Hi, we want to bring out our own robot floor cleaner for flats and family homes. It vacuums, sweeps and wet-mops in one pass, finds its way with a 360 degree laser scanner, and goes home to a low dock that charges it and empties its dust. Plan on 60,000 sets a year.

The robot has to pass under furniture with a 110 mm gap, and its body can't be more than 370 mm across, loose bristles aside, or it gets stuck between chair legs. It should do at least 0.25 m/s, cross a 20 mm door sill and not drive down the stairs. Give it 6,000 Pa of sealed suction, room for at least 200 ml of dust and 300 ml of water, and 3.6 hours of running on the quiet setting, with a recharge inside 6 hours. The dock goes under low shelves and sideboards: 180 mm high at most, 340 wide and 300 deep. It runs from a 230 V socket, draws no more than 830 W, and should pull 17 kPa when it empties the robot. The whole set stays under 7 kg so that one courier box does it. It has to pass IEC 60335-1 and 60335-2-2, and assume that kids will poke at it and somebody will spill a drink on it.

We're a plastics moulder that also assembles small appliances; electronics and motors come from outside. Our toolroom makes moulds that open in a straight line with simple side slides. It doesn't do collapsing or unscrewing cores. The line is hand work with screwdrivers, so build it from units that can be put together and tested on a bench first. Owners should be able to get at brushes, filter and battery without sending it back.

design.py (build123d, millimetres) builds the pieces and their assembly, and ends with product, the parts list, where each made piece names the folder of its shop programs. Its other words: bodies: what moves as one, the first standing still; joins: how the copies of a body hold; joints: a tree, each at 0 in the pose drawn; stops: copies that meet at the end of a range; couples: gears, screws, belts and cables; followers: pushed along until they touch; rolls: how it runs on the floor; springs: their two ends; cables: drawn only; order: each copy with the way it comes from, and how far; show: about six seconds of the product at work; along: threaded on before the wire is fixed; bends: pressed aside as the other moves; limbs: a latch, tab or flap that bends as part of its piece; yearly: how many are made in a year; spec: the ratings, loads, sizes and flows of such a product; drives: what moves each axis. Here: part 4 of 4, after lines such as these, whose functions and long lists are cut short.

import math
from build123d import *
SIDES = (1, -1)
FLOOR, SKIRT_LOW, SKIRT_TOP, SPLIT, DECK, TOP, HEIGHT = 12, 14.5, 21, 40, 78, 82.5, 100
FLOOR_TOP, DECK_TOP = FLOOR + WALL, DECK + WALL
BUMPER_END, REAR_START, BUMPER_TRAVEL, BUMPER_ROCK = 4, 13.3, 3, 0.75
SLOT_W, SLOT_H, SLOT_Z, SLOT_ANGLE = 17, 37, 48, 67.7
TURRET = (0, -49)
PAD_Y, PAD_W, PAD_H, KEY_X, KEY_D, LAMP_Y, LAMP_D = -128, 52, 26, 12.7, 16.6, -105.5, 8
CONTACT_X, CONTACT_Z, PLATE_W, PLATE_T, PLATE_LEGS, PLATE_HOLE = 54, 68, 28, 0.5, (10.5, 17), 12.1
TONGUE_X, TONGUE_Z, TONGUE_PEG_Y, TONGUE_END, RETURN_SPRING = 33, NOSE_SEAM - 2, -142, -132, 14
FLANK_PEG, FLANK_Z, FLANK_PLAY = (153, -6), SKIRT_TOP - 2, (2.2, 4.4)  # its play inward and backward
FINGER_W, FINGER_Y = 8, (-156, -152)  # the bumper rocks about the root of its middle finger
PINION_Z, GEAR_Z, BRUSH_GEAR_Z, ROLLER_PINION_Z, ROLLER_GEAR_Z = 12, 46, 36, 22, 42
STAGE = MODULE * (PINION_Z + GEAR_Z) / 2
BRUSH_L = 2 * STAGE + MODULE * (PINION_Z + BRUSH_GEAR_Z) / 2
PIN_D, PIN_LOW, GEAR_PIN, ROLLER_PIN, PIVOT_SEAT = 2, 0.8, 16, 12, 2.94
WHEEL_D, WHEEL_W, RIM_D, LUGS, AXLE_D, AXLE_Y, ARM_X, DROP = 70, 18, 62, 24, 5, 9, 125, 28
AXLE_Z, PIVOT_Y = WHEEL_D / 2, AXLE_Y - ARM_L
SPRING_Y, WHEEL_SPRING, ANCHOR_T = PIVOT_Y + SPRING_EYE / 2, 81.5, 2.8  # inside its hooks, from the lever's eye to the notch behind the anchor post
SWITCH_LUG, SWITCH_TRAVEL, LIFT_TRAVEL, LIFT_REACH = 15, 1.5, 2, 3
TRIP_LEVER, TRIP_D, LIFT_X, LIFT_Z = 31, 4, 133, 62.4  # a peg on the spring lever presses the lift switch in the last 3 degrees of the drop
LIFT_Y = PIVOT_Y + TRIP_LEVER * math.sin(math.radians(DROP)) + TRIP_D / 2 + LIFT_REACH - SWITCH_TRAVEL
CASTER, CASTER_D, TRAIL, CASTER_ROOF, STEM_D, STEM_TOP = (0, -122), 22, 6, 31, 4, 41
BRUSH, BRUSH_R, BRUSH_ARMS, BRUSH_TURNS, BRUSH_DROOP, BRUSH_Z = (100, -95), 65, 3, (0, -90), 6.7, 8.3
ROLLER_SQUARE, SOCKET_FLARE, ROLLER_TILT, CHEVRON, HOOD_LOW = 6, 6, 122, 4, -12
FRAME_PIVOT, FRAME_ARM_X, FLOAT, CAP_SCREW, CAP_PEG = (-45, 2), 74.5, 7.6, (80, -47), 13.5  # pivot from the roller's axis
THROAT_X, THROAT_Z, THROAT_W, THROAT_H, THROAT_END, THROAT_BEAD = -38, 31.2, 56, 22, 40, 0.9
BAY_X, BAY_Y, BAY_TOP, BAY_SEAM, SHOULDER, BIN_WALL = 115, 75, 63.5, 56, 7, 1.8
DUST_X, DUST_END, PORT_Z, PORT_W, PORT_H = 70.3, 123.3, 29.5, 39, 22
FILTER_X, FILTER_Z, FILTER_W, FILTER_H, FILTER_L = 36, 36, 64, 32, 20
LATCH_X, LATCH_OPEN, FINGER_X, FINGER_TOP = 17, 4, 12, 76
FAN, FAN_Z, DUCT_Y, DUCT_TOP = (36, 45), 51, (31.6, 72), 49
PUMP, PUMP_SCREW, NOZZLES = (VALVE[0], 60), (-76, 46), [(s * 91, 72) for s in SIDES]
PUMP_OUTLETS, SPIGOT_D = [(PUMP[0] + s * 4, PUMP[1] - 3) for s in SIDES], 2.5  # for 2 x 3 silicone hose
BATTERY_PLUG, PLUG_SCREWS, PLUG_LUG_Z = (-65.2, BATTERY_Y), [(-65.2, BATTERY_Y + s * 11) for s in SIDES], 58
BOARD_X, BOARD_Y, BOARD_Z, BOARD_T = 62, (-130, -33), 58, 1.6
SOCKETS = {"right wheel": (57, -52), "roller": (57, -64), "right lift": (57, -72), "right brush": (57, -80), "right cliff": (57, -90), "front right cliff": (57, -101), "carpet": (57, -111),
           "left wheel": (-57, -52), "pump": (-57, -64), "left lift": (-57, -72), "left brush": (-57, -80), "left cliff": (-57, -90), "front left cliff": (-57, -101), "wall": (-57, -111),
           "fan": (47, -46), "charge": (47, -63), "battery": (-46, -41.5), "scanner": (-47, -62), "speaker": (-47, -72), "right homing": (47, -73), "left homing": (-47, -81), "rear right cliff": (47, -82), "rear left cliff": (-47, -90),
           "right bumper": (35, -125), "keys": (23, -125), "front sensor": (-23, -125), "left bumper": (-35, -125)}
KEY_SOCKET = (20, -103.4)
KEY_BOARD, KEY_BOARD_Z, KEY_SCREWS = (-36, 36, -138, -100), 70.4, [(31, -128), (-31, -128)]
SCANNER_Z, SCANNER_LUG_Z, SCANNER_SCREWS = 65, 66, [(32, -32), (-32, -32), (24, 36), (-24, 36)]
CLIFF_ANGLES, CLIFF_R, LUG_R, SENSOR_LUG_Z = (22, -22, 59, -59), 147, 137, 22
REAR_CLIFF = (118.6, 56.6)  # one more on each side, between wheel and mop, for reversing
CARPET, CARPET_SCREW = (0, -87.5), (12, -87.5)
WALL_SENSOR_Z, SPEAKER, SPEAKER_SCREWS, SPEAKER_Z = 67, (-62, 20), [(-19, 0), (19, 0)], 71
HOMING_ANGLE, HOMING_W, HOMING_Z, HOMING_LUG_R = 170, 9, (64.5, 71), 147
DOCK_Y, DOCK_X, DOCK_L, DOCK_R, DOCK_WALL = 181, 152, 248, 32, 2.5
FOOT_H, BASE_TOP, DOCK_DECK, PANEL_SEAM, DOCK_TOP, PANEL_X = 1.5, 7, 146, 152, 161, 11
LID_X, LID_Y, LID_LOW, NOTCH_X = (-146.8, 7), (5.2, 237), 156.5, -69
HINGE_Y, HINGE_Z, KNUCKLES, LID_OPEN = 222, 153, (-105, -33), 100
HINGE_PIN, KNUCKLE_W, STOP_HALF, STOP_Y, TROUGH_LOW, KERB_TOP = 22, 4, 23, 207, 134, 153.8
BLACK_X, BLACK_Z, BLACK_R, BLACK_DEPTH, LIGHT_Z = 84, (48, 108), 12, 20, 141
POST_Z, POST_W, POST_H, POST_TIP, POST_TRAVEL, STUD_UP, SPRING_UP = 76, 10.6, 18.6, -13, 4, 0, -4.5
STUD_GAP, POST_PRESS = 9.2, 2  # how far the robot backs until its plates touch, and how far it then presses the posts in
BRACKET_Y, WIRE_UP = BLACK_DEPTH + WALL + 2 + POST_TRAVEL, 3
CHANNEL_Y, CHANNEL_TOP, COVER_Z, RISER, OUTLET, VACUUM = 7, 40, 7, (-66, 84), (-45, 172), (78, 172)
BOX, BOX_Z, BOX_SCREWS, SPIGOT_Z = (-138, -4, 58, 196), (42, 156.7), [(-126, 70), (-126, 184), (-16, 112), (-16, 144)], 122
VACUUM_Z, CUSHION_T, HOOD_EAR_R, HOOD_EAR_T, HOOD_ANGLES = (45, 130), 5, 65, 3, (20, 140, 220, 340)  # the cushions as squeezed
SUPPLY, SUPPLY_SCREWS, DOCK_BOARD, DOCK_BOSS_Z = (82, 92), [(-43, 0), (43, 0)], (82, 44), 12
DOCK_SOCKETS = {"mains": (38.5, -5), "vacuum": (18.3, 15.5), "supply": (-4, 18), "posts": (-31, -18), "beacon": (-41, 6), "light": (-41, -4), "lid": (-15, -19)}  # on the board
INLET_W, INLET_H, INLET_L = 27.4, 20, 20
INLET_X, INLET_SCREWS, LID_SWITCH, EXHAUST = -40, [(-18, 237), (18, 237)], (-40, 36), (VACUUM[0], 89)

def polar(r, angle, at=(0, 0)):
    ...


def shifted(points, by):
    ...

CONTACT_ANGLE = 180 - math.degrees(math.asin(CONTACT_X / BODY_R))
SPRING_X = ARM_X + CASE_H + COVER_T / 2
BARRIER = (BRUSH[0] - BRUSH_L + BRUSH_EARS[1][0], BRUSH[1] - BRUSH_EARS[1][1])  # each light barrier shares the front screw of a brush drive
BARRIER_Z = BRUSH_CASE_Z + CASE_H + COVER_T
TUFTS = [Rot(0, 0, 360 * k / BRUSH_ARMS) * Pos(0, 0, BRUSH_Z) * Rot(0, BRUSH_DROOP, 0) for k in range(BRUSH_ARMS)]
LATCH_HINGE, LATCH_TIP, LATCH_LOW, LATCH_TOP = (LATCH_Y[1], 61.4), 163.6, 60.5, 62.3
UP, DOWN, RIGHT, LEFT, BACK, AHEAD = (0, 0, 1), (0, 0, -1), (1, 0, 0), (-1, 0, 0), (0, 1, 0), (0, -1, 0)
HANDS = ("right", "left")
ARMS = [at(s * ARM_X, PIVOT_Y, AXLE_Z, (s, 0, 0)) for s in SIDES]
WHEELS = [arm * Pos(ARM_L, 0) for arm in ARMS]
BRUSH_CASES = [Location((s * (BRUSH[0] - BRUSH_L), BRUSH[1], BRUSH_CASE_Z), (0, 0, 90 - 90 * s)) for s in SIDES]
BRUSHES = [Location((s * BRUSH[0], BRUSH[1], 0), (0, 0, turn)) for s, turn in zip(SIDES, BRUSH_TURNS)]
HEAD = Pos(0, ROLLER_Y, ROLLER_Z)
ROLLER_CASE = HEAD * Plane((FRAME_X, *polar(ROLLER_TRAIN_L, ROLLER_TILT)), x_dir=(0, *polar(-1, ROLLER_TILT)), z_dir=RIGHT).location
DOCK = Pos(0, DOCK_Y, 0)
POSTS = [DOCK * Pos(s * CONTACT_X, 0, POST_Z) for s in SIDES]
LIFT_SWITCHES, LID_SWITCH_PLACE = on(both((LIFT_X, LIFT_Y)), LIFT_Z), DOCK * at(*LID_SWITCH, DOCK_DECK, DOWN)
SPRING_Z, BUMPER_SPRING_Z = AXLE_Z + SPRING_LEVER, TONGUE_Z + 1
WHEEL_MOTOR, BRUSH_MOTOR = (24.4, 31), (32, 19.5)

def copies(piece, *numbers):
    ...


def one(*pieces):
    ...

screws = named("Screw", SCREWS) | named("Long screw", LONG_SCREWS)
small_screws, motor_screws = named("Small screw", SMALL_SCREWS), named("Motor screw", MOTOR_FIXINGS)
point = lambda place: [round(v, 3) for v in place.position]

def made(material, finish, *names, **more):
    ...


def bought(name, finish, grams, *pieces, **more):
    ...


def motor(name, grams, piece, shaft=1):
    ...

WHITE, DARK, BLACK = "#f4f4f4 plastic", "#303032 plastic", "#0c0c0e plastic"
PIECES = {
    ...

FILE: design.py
    **made("acetal (POM)", "#f0ecdc plastic", "Cluster gear", "Wheel gear", "Brush gear", "Roller cluster", "Roller gear", "Roller cap", "Pivot cap", "Caster wheel"),
    **made("PP V0", "#232325 plastic", "Motor hood"),
    **made("TPE", "#38383a plastic", "Tyre", "Brush hub"),
    **made("silicone", "#8f8f91 plastic", "Key mat"),
    **made("silicone", "black rubber", "Fill plug", "Bellows", "Suction mouth"),
    **made("rubber NBR", "#c8481e plastic", "Roller blade"),
    **made("rubber EPDM", "black rubber", "Inlet flap", "Emptying flap"),
    **made("foam", "black rubber", "Duct gasket", "Fan gasket", "Lid gasket", "Channel gasket", "Dust seal", "Cover seal", "Motor cushion", "Motor filter"),
    **made("felt", "#77787a plastic", "Mop cloth", "Exhaust filter"),
    **made("aluminium 5052-H32", "aluminium", "Turret disc"),
    **made("brass C260", "nickel", "Charging plate", "Post contact"),
    **made("brass C360", "brass", "Pinion"),
    **made("cold-heading steel C10C", "zinc steel", "Wheel axle", "Caster stem"),
    **made("spring steel", "steel", "Wheel spring", "Return spring", "Post spring"),

    **made("FR4", "green", "Main board", "Key board", "Dock board"),
    **motor("brushed DC motor RS-370 12 V 5400 rpm 6 W with two-channel Hall encoder and suppression capacitors", 60, "Wheel motor"),
    **motor("brushed DC motor RF-500 12 V 7000 rpm 1.5 W with suppression capacitors", 45, "Brush motor", 0.6),
    **motor("brushed DC motor RS-370 14.4 V 9500 rpm 12 W with suppression capacitors", 56, "Roller motor"),
    **bought("brushless blower motor 14.4 V 50 W 25000 rpm, 6000 Pa sealed at 35000 rpm, with driver and speed signal", "#3a3a3c plastic", (115, 40), "Fan", "Fan impeller"),
    **bought("360 degree laser scanner 5 V 2 W with belt motor and optical encoder", BLACK, (105, 65), "Scanner base", "Scanner head"),
    **bought("double-insulated vacuum motor 230 V 800 W 17 kPa with thermal cut-out", "zinc steel", (1010, 90), "Vacuum motor", "Vacuum rotor"),
    **bought("lithium-ion battery 4S2P 14.4 V 5.2 Ah with protection board, thermistor and blade socket", "#1f5fc0 plastic", 400, "Battery"),
    **bought("three-way blade plug 30 V 10 A", BLACK, 2, "Battery plug"),
    **bought("diaphragm water pump 5 V 2 W", "#dcdcd8 plastic", 22, "Pump"),
    **bought("tank check valve, opened by the pump's spigot", "#dcdcd8 plastic", 1, "Tank valve", material="silicone"),
    **bought(f"pleated HEPA filter {FILTER_W} x {FILTER_H} x {FILTER_L} with a mesh screen, in a gasketed frame", WHITE, 14, "Filter"),
    **bought("nonwoven dust bag 1 l with card collar and rubber lip", WHITE, 18, "Dust bag", material="felt"),
    **bought("infrared cliff sensor 3.3 V", BLACK, 3, "Cliff sensor"),
    **bought("infrared wall sensor 3.3 V", BLACK, 3, "Wall sensor"),
    **bought("ultrasonic carpet sensor 3.3 V", BLACK, 4, "Carpet sensor"),
    **bought("structured-light obstacle sensor with dock receiver 5 V", BLACK, 24, "Front sensor"),
    **bought("forked light barrier 3.3 V", BLACK, 1, "Light barrier"),
    **bought("infrared homing receiver 3.3 V with smoked lens", BLACK, 1.5, "Homing receiver"),
    **bought("microswitch 30 V 0.1 A", BLACK, (0.8, 0.03), "Lift switch", "Lift plunger"),
    **bought("long-plunger microswitch 30 V 0.1 A", BLACK, (0.8, 0.06), "Lid switch", "Lid plunger"),
    **bought("speaker 8 ohm 1 W", BLACK, 9, "Speaker"),
    **bought("double-insulated power supply 230 V to 20 V 1.5 A with fuse", BLACK, 120, "Power supply"),
    **bought("mains inlet IEC 60320 C18 250 V 10 A", BLACK, 9, "Mains inlet"),
    **bought("infrared docking beacon 5 V", BLACK, 3, "Beacon"),
    **bought("LED indicator 5 V with smoked lens", BLACK, 1, "Dock light"),
    **bought("nylon bristle tuft 5 x 57", "#38383a plastic", 0.4, "Bristle tuft", material="PA6"),
    **bought("nylon bristle strip 158 x 10", "#232325 plastic", 3, "Bristle row", material="PA6"),
    **bought("rubber grommet 3 x 5.2 with a spacer sleeve for the screw to clamp", "black rubber", 0.2, "Fan grommet", material="rubber"),
    **bought("stainless steel pin 3 x 20, knurled at one end", "steel", 1.1, "Caster axle", material="stainless steel 304"),
    **bought(f"stainless steel pin 3 x {HINGE_PIN}, knurled in the middle", "steel", 1.2, "Hinge pin", material="stainless steel 304"),
    **bought("oiled sintered bronze bush 5 x 8 x 5", "bronze", 1, "Axle bush"),
    **bought("oiled sintered bronze bush 4 x 8 x 5", "bronze", 1.2, "Outer bush"),
    **bought("wide washer ISO 7093 4.3 x 12 x 1", "zinc steel", 0.8, "Bumper washer", material="mild steel S235"),
    **{piece: {"bought": name} for piece, name in {
        "Screw": "TAPPING 2.9x9.5", "Long screw": "TAPPING 2.9x13", "Small screw": "TAPPING 2.2x6.5", "Motor screw": "ISO7045 M2.5x5",
        "Gear pin": f"ISO2338 2x{GEAR_PIN}", "Roller pin": f"ISO2338 2x{ROLLER_PIN}", "Magnet": "MAGNET 8x3", "Mop magnet": "MAGNET 8x3", "Caster clip": "DIN6799 3.2",
        "Roller bearing inner": "BEARING 688", "Roller bearing outer": "BEARING 688", "Foot": f"FOOT 12x{FOOT_H}"}.items()},
}

BODIES, JOINTS, COUPLES, JOINS, STOPS, SPRINGS, DRIVES = {"chassis": one("Chassis")}, [], [], [], [], [], []


def joint(name, parent, members, place, axis, kind="hinge", **more):
    BODIES[name] = members
    JOINTS.append({"name": name, "type": kind, "on": parent, "moves": name, "at": point(place), "axis": list(axis), **more})


def join(how, first, *others):
    JOINS.extend([other, first, how] for other in others)


def gear_train(name, parent, case, axis, output, stages, shaft, pinion):
    """The wheels between an output and its motor; each stage is (cluster, x in the case, teeth of the wheel it drives, its own small teeth)."""
    driver, wheel = name, output
    for k, (gear, x, large, small) in enumerate([*stages, (pinion, 0, GEAR_Z, PINION_Z)]):
        body = f"{name} motor" if gear == pinion else f"{name} gear {k + 1}"
        joint(body, parent, [gear, shaft] if gear == pinion else [gear], case * Pos(x, 0, 8), axis)
        COUPLES.append({"follows": body, "drive": driver, "ratio": -large / small, "between": [gear, wheel]})
        driver, wheel = body, gear
    join("glue", shaft, pinion)  # with retaining compound: it bears 0.4 N m, and no force goes through the motor


def put(names, way=UP, travel=120, **more):
    names = [names] if isinstance(names, str) else names
    return {"put": names, **(more if "path" in more or "in_place" in more else {"from": list(way), "travel": travel, **more})}


def group(name, first, *steps):
    return {"group": name, "steps": [{"put": [first] if isinstance(first, str) else first}, *steps]}


DRIVE_GROUPS = []
for k, (hand, s) in enumerate(zip(HANDS, SIDES), 1):
    Hand, out, inward, arm, wheel, brush = hand.title(), (s, 0, 0), (-s, 0, 0), f"{hand} arm", f"{hand} wheel", f"{hand} side brush"
    of = lambda *pieces: [f"{p}-{k}" for p in pieces]
    (case, motor_can, shaft, hub, tyre_copy, axle, gear), cover = of("Arm case", "Wheel motor", "Wheel motor shaft", "Wheel hub", "Tyre", "Wheel axle", "Wheel gear"), f"{Hand} arm cover-1"
    pins, bushes, (first, second) = copies("Gear pin", 2 * k - 1, 2 * k), of("Axle bush", "Outer bush"), copies("Cluster gear", 2 * k - 1, 2 * k)
    joint(arm, "chassis", [case, cover, motor_can, *pins, *bushes, *small_screws[arm], *motor_screws[arm]], ARMS[k - 1], LEFT, range=[0, DROP], lifted=True)
    joint(wheel, arm, [hub, tyre_copy, axle, gear], WHEELS[k - 1], RIGHT)
    gear_train(wheel, arm, ARMS[k - 1], RIGHT, gear, [(second, 2 * STAGE, GEAR_Z, PINION_Z), (first, STAGE, GEAR_Z, PINION_Z)], shaft, f"Pinion-{k}")
    join("press", case, bushes[0]), join("press", cover, bushes[1]), join("press", axle, hub, gear), join("overmould", hub, tyre_copy)
    STOPS += [{"joint": arm, "at": 0, "between": [cover, f"{Hand} wheel housing-1"]}, {"joint": arm, "at": DROP, "between": [cover, "Chassis-1"]}]
    SPRINGS.append({"copy": f"Wheel spring-{k}", "from": [arm, [s * SPRING_X, SPRING_Y, SPRING_Z]], "to": ["chassis", [s * SPRING_X, SPRING_Y + WHEEL_SPRING, SPRING_Z]]})
    DRIVES.append({"joint": wheel, "by": [motor_can, shaft], "rated": 0.2, "peak": 0.5, "speed": 490, "brake": False})
    DRIVE_GROUPS += [
        group(wheel, hub, put(tyre_copy, out, 30), put(axle, inward, 45)),
        group(arm, case, put(bushes[0], out, 25), put([motor_can, shaft], inward, 50), put(motor_screws[arm], out, 25), put(f"Pinion-{k}", out, 25), put(pins, out, 25), put(f"@{wheel}", inward, 50),
              put(gear, out, 25), put(second, out, 25), put(first, out, 25), put(cover, out, 25), put(bushes[1], out, 25), put(small_screws[arm], out, 25))]

    case, cover, motor_can, shaft, gear, hub = of("Brush case", "Brush cover", "Brush motor", "Brush motor shaft", "Brush gear", "Brush hub")
    pins, (first, second), tufts = copies("Gear pin", 2 * k + 3, 2 * k + 4), copies("Cluster gear", 2 * k + 3, 2 * k + 4), copies("Bristle tuft", 3 * k - 2, 3 * k - 1, 3 * k)
    joint(brush, "chassis", [gear, hub, *tufts, screws["brushes"][k - 1]], BRUSH_CASES[k - 1] * Pos(BRUSH_L, 0), UP)
    gear_train(brush, "chassis", BRUSH_CASES[k - 1], UP, gear, [(second, 2 * STAGE, BRUSH_GEAR_Z, PINION_Z), (first, STAGE, GEAR_Z, PINION_Z)], shaft, f"Pinion-{k + 2}")
    JOINS += [[hub, t, "overmould"] for t in tufts]
    DRIVES.append({"joint": brush, "by": [motor_can, shaft], "rated": 0.03, "peak": 0.12, "speed": 950, "brake": False})
    DRIVE_GROUPS += [
        group(brush, hub, *(put(t, point(Pos(Vector(point(BRUSHES[k - 1] * place * Pos(1, 0))) - Vector(point(BRUSHES[k - 1] * place)))), 40) for t, place in zip(tufts, TUFTS))),
        group(f"{brush} motor", cover, put([motor_can, shaft], UP, 30), put(motor_screws[f"{hand} brush"], DOWN, 20), put(f"Pinion-{k + 2}", DOWN, 20)),
        group(f"{brush} drive", case, put(pins, UP, 25), put(gear, UP, 30), put(second, UP, 25), put(first, UP, 25), put(f"@{brush} motor", UP, 25))]

    post = f"{hand} post"
    SPRINGS += [{"copy": f"Return spring-{k}", "from": ["bumper", [s * TONGUE_X, TONGUE_END, BUMPER_SPRING_Z]], "to": ["chassis", [s * TONGUE_X, TONGUE_END + RETURN_SPRING, BUMPER_SPRING_Z]]},
                {"copy": f"Post spring-{k}", "from": ["dock", point(POSTS[k - 1] * Pos(0, BRACKET_Y, SPRING_UP))], "to": [post, point(POSTS[k - 1] * Pos(0, BRACKET_Y - RETURN_SPRING, SPRING_UP))]}]

ROCK_BACK = round(FLANK_PEG[0] * math.radians(BUMPER_ROCK), 2)
joint("caster", "chassis", one("Caster fork", "Caster stem", "Caster clip", "Caster axle"), Pos(*CASTER, CASTER_ROOF), UP)
joint("caster wheel", "caster", one("Caster wheel"), Pos(0, CASTER[1] + TRAIL, CASTER_D / 2), RIGHT)
# A knock at any angle pushes the bumper back or rocks it on the far flank's peg, with 2 to 5 N: its own side's vane goes back 3.2, the other 1.0.
joint("bumper", "chassis", [*one("Bumper", "Bumper strip", "Front window"), *copies("Side window", 1, 2)], Pos(0, FINGER_Y[0], BUMPER_SPRING_Z), BACK, "turn-slide",
      about=list(UP), range={"slide": [0, BUMPER_TRAVEL], "turn": [-BUMPER_ROCK, BUMPER_ROCK]}, after={"bumper.slide": ROCK_BACK})
# The frame lies on its rests by its own weight, and carpet lifts it.
joint("roller frame", "chassis", [*one("Roller frame", "Roller guard", "Roller cap", "Roller bearing inner", "Roller case", "Roller cover", "Roller motor", "Roller pin"),
                                  *small_screws["roller case"], *small_screws["roller cover"], *motor_screws["roller"]], HEAD * Pos(0, *FRAME_PIVOT), RIGHT, range=[0, FLOAT], holds_by="load")
joint("roller", "roller frame", [*one("Roller core", "Roller gear", "Roller bearing outer"), *copies("Roller blade", 1, 2), *copies("Bristle row", 1, 2)], HEAD, RIGHT)
gear_train("roller", "roller frame", ROLLER_CASE, RIGHT, "Roller gear-1", [("Roller cluster-1", STAGE, ROLLER_GEAR_Z, ROLLER_PINION_Z)], "Roller motor shaft-1", "Pinion-5")
joint("scanner", "chassis", one("Scanner head"), Pos(*TURRET, SCANNER_Z + 4), UP)
joint("fan", "chassis", one("Fan impeller"), Pos(*FAN, FAN_Z + 20), UP)
CONTAINER = one("Container", "Container top", "Dust lid", "Dust seal", "Fill plug", "Container latch", "Emptying duct", "Emptying flap", "Inlet flap", "Filter", "Tank valve") + ["Duct gasket-2"]
joint("container", "chassis", CONTAINER, Pos(0, BAY_Y + 40, SPLIT), BACK, "slide", range=[0, 95], comes_out=True, after={"latch": LATCH_OPEN})

DOCK_COPIES = [*one("Dock base", "Dock shell", "Top panel", "Surround", "Black panel", "Post bracket", "Beacon", "Dock light", "Suction mouth", "Channel cover", "Cover seal", "Magnet", "Bag box", "Bag inlet", "Dust bag", "Vacuum motor",
                    "Motor hood", "Exhaust filter", "Motor filter", "Hinge trough", "Power supply", "Dock board", "Mains inlet", "Lid switch"), *copies("Channel gasket", 1, 2), *copies("Motor cushion", 1, 2), *copies("Foot", 1, 2, 3, 4), *copies("Post spring", 1, 2),
               *(n for g in ("channel cover", "bag box", "hood", "dock electrics", "surround", "top panel", "dock shell") for n in screws[g]), *(n for g in ("black panel", "bracket", "lid switch") for n in small_screws[g])]
# The dock stands on the floor by itself; this slide is the robot's way from it, and back until the posts are pressed in
DOCKED, POSTS_IN = -STUD_GAP - POST_PRESS, {f"{hand} post": POST_PRESS for hand in HANDS}
joint("dock", "chassis", DOCK_COPIES, DOCK * Pos(0, 0, PORT_Z), BACK, "slide", range=[DOCKED, 300], loose=True, after=POSTS_IN)
# A hand swings the lid; shut, two magnets hold it on its gasket with about 9 N, and open, it leans past its centre
joint("dock lid", "dock", [*one("Dock lid", "Lid gasket"), *copies("Hinge pin", 1, 2), "Magnet-2"], DOCK * Pos(NOTCH_X, HINGE_Y, HINGE_Z), LEFT, range=[0, LID_OPEN], holds_by="hand")
joint("dock motor", "dock", one("Vacuum rotor"), DOCK * Pos(*VACUUM, VACUUM_Z[0] + 50), UP)
joint("lid switch", "dock", one("Lid plunger"), LID_SWITCH_PLACE, UP, "slide", range=[0, SWITCH_TRAVEL])
FOLLOWERS = [{"joint": "lid switch", "between": one("Lid plunger", "Dock lid"), "toward": 1}]
for k, hand in enumerate(HANDS, 1):
    joint(f"{hand} lift switch", "chassis", [f"Lift plunger-{k}"], LIFT_SWITCHES[k - 1], BACK, "slide", range=[0, LIFT_TRAVEL])
    FOLLOWERS.append({"joint": f"{hand} lift switch", "between": [f"Lift plunger-{k}", f"{hand.title()} arm cover-1"], "toward": -1})
    joint(f"{hand} post", "dock", [f"Charging post-{k}", f"Post contact-{k}"], POSTS[k - 1] * Pos(0, 12), BACK, "slide", range=[0, POST_TRAVEL])
    join("press", f"Charging post-{k}", f"Post contact-{k}")
    STOPS += [{"joint": f"{hand} post", "at": 0, "between": [f"Charging post-{k}", "Black panel-1"]}, {"joint": f"{hand} post", "at": POST_TRAVEL, "between": [f"Charging post-{k}", "Post bracket-1"]}]
STOPS += [{"joint": name, "at": end, "between": [piece, "Chassis-1"]} for name, piece, ends in (("bumper.slide", "Bumper strip-1", (0, BUMPER_TRAVEL)), ("roller frame", "Roller frame-1", (0, FLOAT))) for end in ends]
STOPS += [{"joint": "dock lid", "at": end, "between": one("Dock lid", "Dock shell")} for end in (0, LID_OPEN)]
DRIVES += [{"joint": "roller", "by": one("Roller motor", "Roller motor shaft"), "rated": 0.06, "peak": 0.2, "speed": 7500, "brake": False},
           {"joint": "scanner", "by": one("Scanner base", "Scanner head"), "rated": 0.004, "peak": 0.01, "speed": 1980, "brake": False},
           {"joint": "fan", "by": one("Fan", "Fan impeller"), "rated": 0.015, "peak": 0.03, "speed": 150000, "brake": False},
           {"joint": "dock motor", "by": one("Vacuum motor", "Vacuum rotor"), "rated": 0.14, "peak": 0.4, "speed": 200000, "brake": False}]

join("glue", "Upper shell-1", *one("Top plate", "Key bezel", "Lamp lens"))  # by double-sided tape
join("glue", "Turret guard-1", "Turret disc-1")
join("glue", "Bumper-1", "Front window-1", *copies("Side window", 1, 2))
join("weld", "Bumper-1", "Bumper strip-1")
join("snap", "Chassis-1", "Mop plate-1")
join("glue", "Mop plate-1", "Mop magnet-1")
join("glue", "Chassis-1", "Mop magnet-2")  # the pair holds the plate's tail up with about 6 N
join("glue", "Mop plate-1", "Mop cloth-1")  # a microfibre cloth on hook-and-loop tape, which peels off for washing
join("press", "Caster fork-1", "Caster stem-1", "Caster axle-1")
join("snap", "Roller frame-1", "Roller guard-1")
join("glue", "Roller core-1", *copies("Roller blade", 1, 2), *copies("Bristle row", 1, 2))
join("press", "Roller core-1", "Roller bearing outer-1")
join("press", "Roller cap-1", "Roller bearing inner-1")
join("glue", "Fan duct-1", "Duct gasket-1")
join("weld", "Container-1", "Container top-1")  # on a hot plate
join("glue", "Container-1", "Emptying duct-1")  # solvent cement in both collars; the tank is then tested for leaks
join("weld", "Container top-1", "Container latch-1")
join("press", "Container top-1", "Dust seal-1", "Fill plug-1")
join("glue", "Dust lid-1", "Dust seal-1")
join("press", "Container-1", "Filter-1", "Tank valve-1")
join("glue", "Container-1", "Duct gasket-2")
# Each flap is bonded along its top edge only, and bends open there
join("glue", "Container-1", "Inlet flap-1")
join("glue", "Emptying duct-1", "Emptying flap-1")
join("press", "Dock lid-1", *copies("Hinge pin", 1, 2))
join("glue", "Dock lid-1", "Lid gasket-1", "Magnet-2")
join("glue", "Dock shell-1", "Dock light-1", "Exhaust filter-1", "Magnet-1")
join("glue", "Dock shell-1", "Hinge trough-1")  # solvent cement all round, so that it holds water
join("glue", "Post bracket-1", "Beacon-1")
join("snap", "Surround-1", "Suction mouth-1")
join("glue", "Channel cover-1", "Cover seal-1")
join("glue", "Bag box-1", "Bag inlet-1")
join("press", "Bag inlet-1", "Dust bag-1")
join("press", "Bag box-1", "Motor filter-1")
join("glue", "Dock base-1", *copies("Foot", 1, 2, 3, 4), *copies("Channel gasket", 1, 2))

radial = lambda angle, sign=1: (*polar(sign, angle - 90), 0)
ORDER = [
    *DRIVE_GROUPS,
    group("roller", "Roller core-1", *(put(n, (0, *polar(1, ROLLER_TILT + 90 + a)), 20) for n, a in zip([*copies("Roller blade", 1, 2), *copies("Bristle row", 1, 2)], (0, 180, 90, 270))),
          put(one("Roller bearing inner", "Roller bearing outer"), LEFT, 20), put("Roller cap-1", LEFT, 20)),
    group("roller motor", "Roller case-1", put(one("Roller motor", "Roller motor shaft"), LEFT, 30), put(motor_screws["roller"], RIGHT, 20), put("Pinion-5", RIGHT, 20), put("Roller pin-1", RIGHT, 20)),
    group("roller head", "Roller frame-1", put("@roller", DOWN, 50), put("@roller motor", RIGHT, 50), put(small_screws["roller case"], RIGHT, 25), put("Roller gear-1", RIGHT, 30), put("Roller cluster-1", RIGHT, 25),
          put("Roller cover-1", RIGHT, 25), put(small_screws["roller cover"], RIGHT, 25), put("Roller guard-1", DOWN, 30), put("Bellows-1", BACK, 30)),
    group("caster", "Caster fork-1", put("Caster stem-1", DOWN, 50), put("Caster wheel-1", DOWN, 30), put("Caster axle-1", RIGHT, 40)),
    group("blower", one("Fan", "Fan impeller"), put(copies("Fan grommet", 1, 2, 3), UP, 30)),
    group("fan", "Fan duct-1", put("Duct gasket-1", BACK, 20), put("Fan gasket-1", UP, 20), put("@blower", UP, 30), put(screws["fan"], UP, 40)),
    group("mop", "Mop plate-1", put("Mop magnet-1", UP, 20)),
    group("dust lid", "Dust lid-1", put("Dust seal-1", DOWN, 20)),
    group("emptying duct", "Emptying duct-1", put("Emptying flap-1", BACK, 50)),
    group("container", "Container-1", put("Inlet flap-1", path=[[0, 5, 0], [0, 0, 50]]), put("@emptying duct", BACK, 60), put("Container top-1", UP, 20), put("Container latch-1", UP, 20),
          put([*one("Filter", "Tank valve"), "Duct gasket-2"], AHEAD, 30), put("@dust lid", UP, 20), put("Fill plug-1", UP, 20)),
    group("bumper", "Bumper-1", put("Front window-1", BACK, 200), *(put(f"Side window-{k}", radial(s * SLOT_ANGLE, -1), 40) for k, s in enumerate(SIDES, 1)), put("Bumper strip-1", DOWN, 30)),
    group("upper shell", "Upper shell-1", put([*one("Scanner base", "Scanner head")], DOWN, 90), put([*one("Key board", "Speaker", "Wall sensor", "Exhaust duct"), *copies("Charging plate", 1, 2), *copies("Homing receiver", 1, 2)], DOWN, 70),
          put([*screws["under deck"], *small_screws["under deck"]], DOWN, 70)),
    group("dock front", "Surround-1", put("Suction mouth-1", AHEAD, 20), put("Black panel-1", BACK, 40), put(small_screws["black panel"], BACK, 30), put(copies("Charging post", 1, 2), BACK, 50),
          put(copies("Post contact", 1, 2), AHEAD, 20), put(copies("Post spring", 1, 2), BACK, 30), group("bracket", "Post bracket-1", put("Beacon-1", AHEAD, 20)), put("@bracket", BACK, 20), put(small_screws["bracket"], BACK, 20)),
    group("dock lid", "Dock lid-1", put(["Lid gasket-1", "Magnet-2"], DOWN, 20)),
    group("dock shell", "Dock shell-1", put("Dock light-1", path=[[0, 8, 0], [0, 0, -150]]), put("Exhaust filter-1", path=[[0, -5, 0], [0, 0, -130]]), put(one("Lid switch", "Lid plunger"), DOWN, 170), put(small_screws["lid switch"], DOWN, 160),
          put("Magnet-1", UP, 30), put("@dock lid", UP, 30), *(put(f"Hinge pin-{k}", path=[[-s * (HINGE_PIN + 1), 0, 0], [0, 0, -160]]) for k, s in enumerate(SIDES, 1)),
          put("Hinge trough-1", DOWN, 160), put("Top panel-1", UP, 30), put(screws["top panel"], DOWN, 160)),
    group("channel cover", "Channel cover-1", put("Cover seal-1", UP, 20)),
    group("dock", "Dock base-1", put(copies("Foot", 1, 2, 3, 4), DOWN, 20), put("@channel cover", DOWN, 20), put(screws["channel cover"], DOWN, 20), put(one("Power supply", "Dock board", "Mains inlet")), put(screws["dock electrics"]),
          put([*copies("Channel gasket", 1, 2), "Motor cushion-1"]), put(one("Vacuum motor", "Vacuum rotor")), put("Motor cushion-2"), put("Motor hood-1"), put(screws["hood"]),
          put("Bag box-1"), put(screws["bag box"], UP, 130), put(one("Bag inlet", "Motor filter")), put("Dust bag-1", path=[[0, 7, 0], [0, 0, 120]]),
          put("@dock front", path=[[0, -1, 0], [0, 0, 160]]), put(screws["surround"], UP, 160), put("@dock shell", UP, 170), put(screws["dock shell"], DOWN, 90)),
    {"put": ["Chassis-1"]},
    put([*copies("Cliff sensor", 1, 2, 3, 4, 5, 6), *one("Carpet sensor", "Pump"), "Mop magnet-2"]), put("@roller head"), put(copies("Pivot cap", 1, 2)), put(screws["caps"]), put("@fan"), put(screws["floor"]),
    put("@caster", DOWN, 50), put("Caster clip-1", path=[[-8, 0, 0], [0, 0, 60]]),
    *(put(f"@{hand} {unit_name}") for hand in HANDS for unit_name in ("arm", "side brush drive")), put(screws["brush drives"]),
    put(one("Right wheel housing", "Left wheel housing")), put(screws["housings"]), *(put([f"Lift switch-{k}", f"Lift plunger-{k}"]) for k in (1, 2)), put(copies("Wheel spring", 1, 2)), put(small_screws["lift switches"]),
    put("@bumper"), put([*copies("Bumper washer", 1, 2, 3, 4), *copies("Return spring", 1, 2)]), put(screws["bumper"]), put(copies("Light barrier", 1, 2)), put(screws["barriers"]),
    put("Front sensor-1"), put(screws["front sensor"]), put("Battery plug-1"), put(small_screws["battery plug"]), put("Main board-1"), put(small_screws["board"]),
    put("@container", path=[[0, 12, 0], [0, 0, 90]]), put("@upper shell"), put(screws["shell"], DOWN, 70),
    put(one("Turret guard", "Key mat", "Lamp lens"), UP, 40), put([*screws["guard"], *one("Key bezel", "Turret disc")], UP, 40), put("Top plate-1", UP, 40),
    put("Battery-1", DOWN, 60), put("Battery cover-1", DOWN, 20), put(screws["battery"], DOWN, 30), *(put(f"@{hand} side brush", DOWN, 20) for hand in HANDS), put(screws["brushes"], DOWN, 20),
    put("@mop", DOWN, 20), put("Mop cloth-1", DOWN, 20), put("@dock", BACK, 100),
]

# The plugs as mated: JST VH, XH, PH and GH. Those of the battery and on the key board lie flat.
PLUG_HEIGHTS = {"mains": 16.5, "vacuum": 16.5, "battery": 5, **dict.fromkeys(["fan", "charge", "supply", "posts"], 9.8),
                **dict.fromkeys(["right wheel", "left wheel", "right brush", "left brush", "roller", "pump", "lid"], 8)}
SIGNAL_PLUG, CRIMP_DEPTH, MAINS = 7.3, 3.7, ("#6b3f1f", "#2050b0")


def cable(d, start, leaving, way, end, arriving, base="chassis", body=None, finish="black rubber"):
    """A lead from start, by the points of its way, to its end on a body; the dock's are measured from the dock's origin."""
    y0 = DOCK_Y * (base == "dock")
    spot = lambda p: [round(v, 2) for v in (p[0], p[1] + y0, p[2])]
    return {"d": d, "finish": finish, "through": [[base, spot(start), list(leaving)], *([base, spot(p)] for p in way), [body or base, spot(end), [round(v, 3) for v in arriving]]]}


def pair(d, start, leaving, way, end, arriving, base="chassis", body=None, colours=("#c0281e", "#101010"), poles=(None, None)):
    """Feed and return, side by side across the way that they run; poles: where the feed's terminal lies from the start and from the end, if they are far apart."""
    points = [Vector(p) for p in (start, *way, end)]
    runs = [Vector(leaving), Vector(arriving), *((b - a).normalized() for a, b in zip(points, points[1:]))]
    across = max((Vector(polar(1, a)) for a in range(180, 360, 15)), key=lambda n: min(n.cross(run).length for run in runs))
    offsets = [across * (d / 2 + 0.1)] * len(points)
    for pole, span in zip(poles, (slice(0, 2), slice(-2, None))):
        if pole:
            offsets[span] = [Vector(pole)] * 2
    cores = [[tuple(p + offset * s) for p, offset in zip(points, offsets)] for s in SIDES]
    return [cable(d, core[0], leaving, core[1:-1], core[-1], arriving, base, body, f"{colour} plastic") for core, colour in zip(cores, colours)]


def plug(socket, dx=0, dy=0, depth=0):
    height = BOARD_T + PLUG_HEIGHTS.get(socket, SIGNAL_PLUG) - depth
    (x, y), z = (SOCKETS[socket], BOARD_Z) if socket in SOCKETS else (shifted([DOCK_SOCKETS[socket]], DOCK_BOARD)[0], DOCK_BOSS_Z)
    return x + dx, y + dy, z + height


def lead(socket, d, way, end, arriving=DOWN, body=None, **more):
    """A pair from its crimps, straight up out of the plug and on."""
    return pair(d, plug(socket, depth=CRIMP_DEPTH), UP, [plug(socket), *way], end, arriving, "chassis" if socket in SOCKETS else "dock", body, **more)


# Rails: the pack gives 14.4 V through an 8 A fuse; a buck converter makes 5 V at 2 A of it, and a regulator 3.3 V at 0.6 A.
#   A key or the dock wakes the converter, and the controller holds it on or lets it go.
#   The dock takes 230 V at 3.6 A; its supply gives 20 V at 1.5 A, which reaches the charger by the posts, the plates and socket "charge".
#   The charger, a CN3704, works by itself: 1.33 A up to 16.8 V. The dock knows the robot by 10k across its plates, and only then switches the posts on.
# Wheel motors and their encoders: one DRV8871 bridge each (3.6 A peak, set to chop at 0.8 A to spare the gears), sockets "right wheel" and "left wheel".
# Side brushes, roller and pump: one AO3400 low-side switch each (5.7 A) with a freewheel diode, sockets of their names; brushes and roller have a shunt and a resettable fuse against a jam.
# Fan: its own driver, 14.4 V at 3.5 A with PWM and speed lines, socket "fan". Scanner and front sensor: 5 V and a serial line each to the navigation module.
# Cliff, wall, carpet, bumper and lift sensors, homing receivers and the keys: 3.3 V inputs of the controller. Speaker: its amplifier.
# Vacuum motor: the dock board's T6.3 A fuse and 16 A relay, socket "vacuum"; the lid switch lies in the lead of the relay's coil.
# The leads to the upper shell have slack to lift it by 100 mm and unplug them, and those to the dock's shell by 170.
# There are no brakes and no stop button: the controller stops every drive at either key, or when a wheel hangs at the end of its drop and runs free.
#   Pulling hard at a sill swings the arm down too, which lifts the body over it; the encoder then shows the wheel to be under load.
HOMING_WAYS = [(53, -70, 72), (62, -45, 74.5), (71, 0, 75), (66, 45, 74), (50, 76, 73), (12, 100, 68), (14, 122, 66)], [(-52, -77, 72), (-50, -40, 75), (-36, 0, 74), (-22, 40, 74), (-4, 64, 75), (3, 92, 70), (-14, 120, 66)]
CABLES = [
    *pair(1.6, plug("battery"), BACK, [plug("battery", dy=13), (-49, -19, 65), (-60, -14, 67), (-71, -23, 70), (-70, -38, 72), (-66, -50, 72)], (*BATTERY_PLUG, PLUG_LUG_Z + 4), DOWN, poles=((4, 0), (0, -3.5))),
    *lead("right wheel", 1.2, [(60, -41, 76), (66, -31, 66), (70, -32, 57)], (89, PIVOT_Y, AXLE_Z + 9), RIGHT, "right arm"),
    *lead("left wheel", 1.2, [(-60, -41, 76), (-66, -31, 66), (-70, -32, 57)], (-89, PIVOT_Y, AXLE_Z + 9), LEFT, "left arm"),
    *lead("roller", 1.2, [(56, -57, 73.5), (50, -32, 69), (43, -19, 60)], point(ROLLER_CASE * Pos(-8.2, 0, -WHEEL_MOTOR[1] - 2)), RIGHT, "roller frame"),
    *lead("fan", 1.4, [(47, -39, 75), (46, -22, 74), (42, -4, 72), (37, 13, 71)], (FAN[0], 28.3, FAN_Z + 20), BACK),
    *lead("pump", 1, [(-61, -60, 73), (-78, -30, 70), (-90, 0, 66), (-88, 35, 64), (-81, 58, 62)], (PUMP[0], PUMP[1] + 5, 50), poles=((0, -1), (-2, 0))),
    *lead("scanner", 0.8, [(-47, -56, 72), (-44, -15, 66), (-36, 22, 60), (-25, 24, 65), (-27, 4, 68)], (-14, -3, SCANNER_Z + 3), RIGHT),
    *lead("front sensor", 0.8, [(-23, -128, 69.6), (-23, -134, 69.2), (-23, -138.5, 66)], (-23, -139, 62)),
    *lead("wall", 0.8, [(-63, -112, 72), (-86, -116, 72), (-110, -103, 68), (-95, -88, 66), (-92, -66, 65), (-108, -51, 61), (-122, -50, 60)], (*polar(143, -SLOT_ANGLE - 90), 60), radial(-SLOT_ANGLE)),
    *lead("carpet", 0.8, [(57, -117, 72), (56, -131, 68), (55, -133, 54), (42, -128, 48), (24, -108, 43), (4, -90, 34)], (*CARPET, 25)),
    *lead("speaker", 0.8, [(-53, -70, 73), (-80, -68, 73), (-93, -40, 70), (-90, -2, 62), (-73, 17, 57), (-63, 20, 61)], (*SPEAKER, SPEAKER_Z - 3), UP),
    *lead("rear right cliff", 0.8, [(52, -78.5, 70), (58, -76, 70.5), (72, -64, 68.5), (78, -36, 70), (75, -8, 70), (72.3, 9, 69.5), (72, 28, 69.3), (75, 40, 64), (76.5, 47, 54), (77, 50, 41), (84, 56, 33), (98, 64, 31), (110, 66.5, 31), (116, 60.5, 34)], (*REAR_CLIFF, 27)),
    *lead("rear left cliff", 0.8, [(-52, -87, 69.5), (-60, -85.5, 70), (-72, -79, 68.5), (-85, -69, 69), (-92, -60, 69), (-97.5, -42, 71), (-97, -8, 72), (-97, 25, 72), (-99, 44, 67), (-108, 56, 52), (-117, 58, 38)], (-REAR_CLIFF[0], REAR_CLIFF[1], 27)),
    *(core for hand, s, way in zip(HANDS, SIDES, HOMING_WAYS) for core in (
        *lead(f"{hand} brush", 1, [(s * 63, -82, 73), (s * 74, -88, 70), (s * 75, -94, 58)], (s * 63.8, BRUSH[1], 53), (-s, 0, 0)),
        *lead(f"front {hand} cliff", 0.8, [(s * 58, -108, 74), (s * 58, -124, 74), (s * 57, -134, 64), (s * 55.5, -136, 42)], (*polar(CLIFF_R, s * CLIFF_ANGLES[0] - 90), 27)),
        *lead(f"{hand} cliff", 0.8, [(s * 63, -90, 72), (s * 100, -88, 60), (s * 123, -79, 40)], (*polar(CLIFF_R, s * CLIFF_ANGLES[2] - 90), 27)),
        *lead(f"{hand} bumper", 0.8, [(s * 39, -124.5, 69.6), (s * 62, -115, 71), (s * 79, -113, 60), (s * 83.5, -122, 45)], (s * BARRIER[0], BARRIER[1] - 7, BARRIER_Z + 2)),
        *lead(f"{hand} lift", 0.8, [(s * 63, -70, 73), (s * 100, -52, 73), (s * 122, -34, 74), (s * 131.5, -22, 72.5)], (s * LIFT_X, LIFT_Y + 6, LIFT_Z + 3)),
        *lead(f"{hand} homing", 0.8, way, (*polar(153, s * HOMING_ANGLE - 90), HOMING_Z[0] + 1.5), radial(s * HOMING_ANGLE)))),
    cable(1.5, plug("charge", 0, 1.25, CRIMP_DEPTH), UP, [plug("charge", 0, 1.25), (51, -56, 75), (56, -36, 74), (70, 0, 72), (66, 45, 72), (46, 80, 71), (30, 104, 69), (42, 126, 68.5)], (*polar(148.1, CONTACT_ANGLE - 90), CONTACT_Z + 0.2), radial(CONTACT_ANGLE)),
    cable(1.5, plug("charge", 0, -1.25, CRIMP_DEPTH), UP, [plug("charge", 0, -1.25), (52, -60, 75), (57, -36, 75), (45, -6, 75), (18, 22, 74), (2, 50, 74), (-1, 76, 74), (-12, 104, 70), (-40, 122, 68.5)], (*polar(148.1, -CONTACT_ANGLE - 90), CONTACT_Z + 0.2), radial(-CONTACT_ANGLE)),
    *lead("keys", 0.8, [(19.5, -123.5, 69.6), (-15, -118, 68), (-33, -108, 67), (-22, -94, 67), (5, -90, 68), (17, -92, 68.2)], (KEY_SOCKET[0], KEY_BOARD[3] + 2, KEY_BOARD_Z - 2.2), AHEAD),
    # water hoses from the pump to the nozzles over the mop's gutter
    cable(3, (*PUMP_OUTLETS[0], 53), UP, [(-73, 58, 64), (-30, 62, 70), (0, 65, 70.5), (56, 69, 71), (72, 70.5, 66), (77, 71, 50), (84, 71.5, 35)], (*NOZZLES[0], 19), DOWN, finish="clear"),
    cable(3, (*PUMP_OUTLETS[1], 53), UP, [(-87, 59, 62), (-93, 64.5, 65.5), (-99.5, 70, 57), (-98, 71, 42)], (*NOZZLES[1], 19), DOWN, finish="clear"),
    # dock
    *lead("mains", 1.9, [(116, 44, 43), (70, 92, 58), (16, 140, 58), (-4, 204, 38), (-36, 218, 18)], (INLET_X, DOCK_L - INLET_L, 14), BACK, colours=MAINS, poles=((0, -4), (-7, 0))),
    *pair(1.9, (108, 104, DOCK_BOSS_Z + 24), UP, [(104, 104, 47), (31, 114, 59), (8, 150, 56), (2, 200, 46), (-36, 218, 22)], (INLET_X, DOCK_L - INLET_L, 17), BACK, "dock", colours=MAINS, poles=((0, -4), (-7, 0))),
    *lead("supply", 1.2, [(76, 66, 40), (71, 75, 46)], (69, 80, DOCK_BOSS_Z + 24)),
    *lead("vacuum", 1.9, [(100, 61, 45), (90, 80, 90), (80, 106, 136), (78, 135, 142), (78, 162, 142.5)], (*VACUUM, VACUUM_Z[1] + 2), colours=MAINS, poles=((-4, 0), (-4, 0))),
    *(cable(1.5, plug("posts", s * 1.25, 0, CRIMP_DEPTH), UP, [plug("posts", s * 1.25), *way, (s * CONTACT_X, BRACKET_Y + 1, POST_Z + WIRE_UP)], (s * CONTACT_X, POST_TIP + 7, POST_Z + STUD_UP), AHEAD, "dock", f"{hand} post")
      for s, hand, way in zip(SIDES, HANDS, ([(54, 46, 66)], [(20, 40, 55), (-48, 48, 76)]))),
    *lead("beacon", 0.8, [(38, 50, 48), (6, 46, 77), (0, BRACKET_Y + 3, POST_Z + WIRE_UP)], (0, BRACKET_Y, POST_Z + WIRE_UP), AHEAD),
    *lead("light", 0.8, [(44, 42, 48), (85, 52, 62), (130, 42, 85), (118, 34, 122), (60, 30, 128), (12, 27, 136), (1, 16, 141)], (0, 6.9, LIGHT_Z), AHEAD),
    *lead("lid", 0.8, [(60, 32, 40), (25, 44, 50), (-30, 46, 52), (-105, 44, 55), (-120, 40, 85), (-95, 38, 115), (-50, 37, 122)], (LID_SWITCH[0] + 1, LID_SWITCH[1], DOCK_DECK - 6.5), UP),
]

KEY_REACH = KEY_D / 2 + 0.1

product = {
    "name": "Robot vacuum and mop with self-emptying dock",
    "yearly": 60000,
    "pieces": PIECES,
    "bodies": BODIES,
    "joins": JOINS,
    "joints": JOINTS,
    "stops": STOPS,
    "couples": COUPLES,
    "followers": FOLLOWERS,
    "springs": SPRINGS,
    "drives": DRIVES,
    "limbs": [{"name": "latch", "of": "Container latch-1", "box": [[-LATCH_X - 1, LATCH_HINGE[0] + 0.1, 59], [LATCH_X + 1, 166, 67]], "at": [0, *LATCH_HINGE], "axis": list(LEFT), "range": [0, LATCH_OPEN]},
              *({"name": f"{hand} key", "of": "Key mat-1", "box": [[s * KEY_X - KEY_REACH, PAD_Y - KEY_REACH, KEY_BOARD_Z], [s * KEY_X + KEY_REACH, PAD_Y + KEY_REACH, TOP + 1]],
                 "at": [s * KEY_X, PAD_Y + KEY_REACH, DECK_TOP - 0.5], "axis": list(RIGHT), "range": [0, 5]} for hand, s in zip(HANDS, SIDES))],
    "bends": [one("Bellows", "Roller frame"), one("Suction mouth", "Container"), one("Suction mouth", "Emptying duct")],
    "rolls": {"along": list(AHEAD), "wheels": [["right wheel", "Tyre-1"], ["left wheel", "Tyre-2"], ["caster wheel", "Caster wheel-1"]]},
    "cables": CABLES,
    "order": ORDER,
    "show": [
        {"move": {"scanner": 360, "fan": 1080}, "seconds": 0.5, "steady": True},
        {"move": {"roll": 250, "dock": 250, "scanner": 1440, "fan": 5400, "roller": 2160, "right side brush": -1080, "left side brush": 1080}, "seconds": 2},
        {"move": {"bumper.slide": BUMPER_TRAVEL, "scanner": 1620}, "seconds": 0.3},
        {"move": {"bumper.slide": 0, "roll": -STUD_GAP, "dock": -STUD_GAP, "scanner": 2520, "fan": 7200, "roller": 2880, "right side brush": -1440, "left side brush": 1440}, "seconds": 1.6},
        {"move": {"roll": DOCKED, "dock": DOCKED, **POSTS_IN}, "seconds": 0.3},
        {"move": {"dock motor": 3600}, "seconds": 0.6, "steady": True},
        {"move": {"dock lid": LID_OPEN}, "seconds": 0.8},
        {"move": {"dock lid": 0}, "seconds": 0.6},
    ],
    "spec": {"grams": 6220, "size": [331, None, None], "volts": 230, "watts": 830, "run_hours": 3.6,
             "flows": [{"of": "air", "bar": 0.06, "in": [THROAT_X, THROAT_END - 8, THROAT_Z], "out": [THROAT_X, BAY_Y - 2, THROAT_Z], "bore": 15},
                       {"of": "air", "bar": 0.17, "in": [0, DOCK_Y - 9, PORT_Z - 1], "out": [RISER[0], DOCK_Y + RISER[1] + 27, SPIGOT_Z], "bore": 15}]},
}
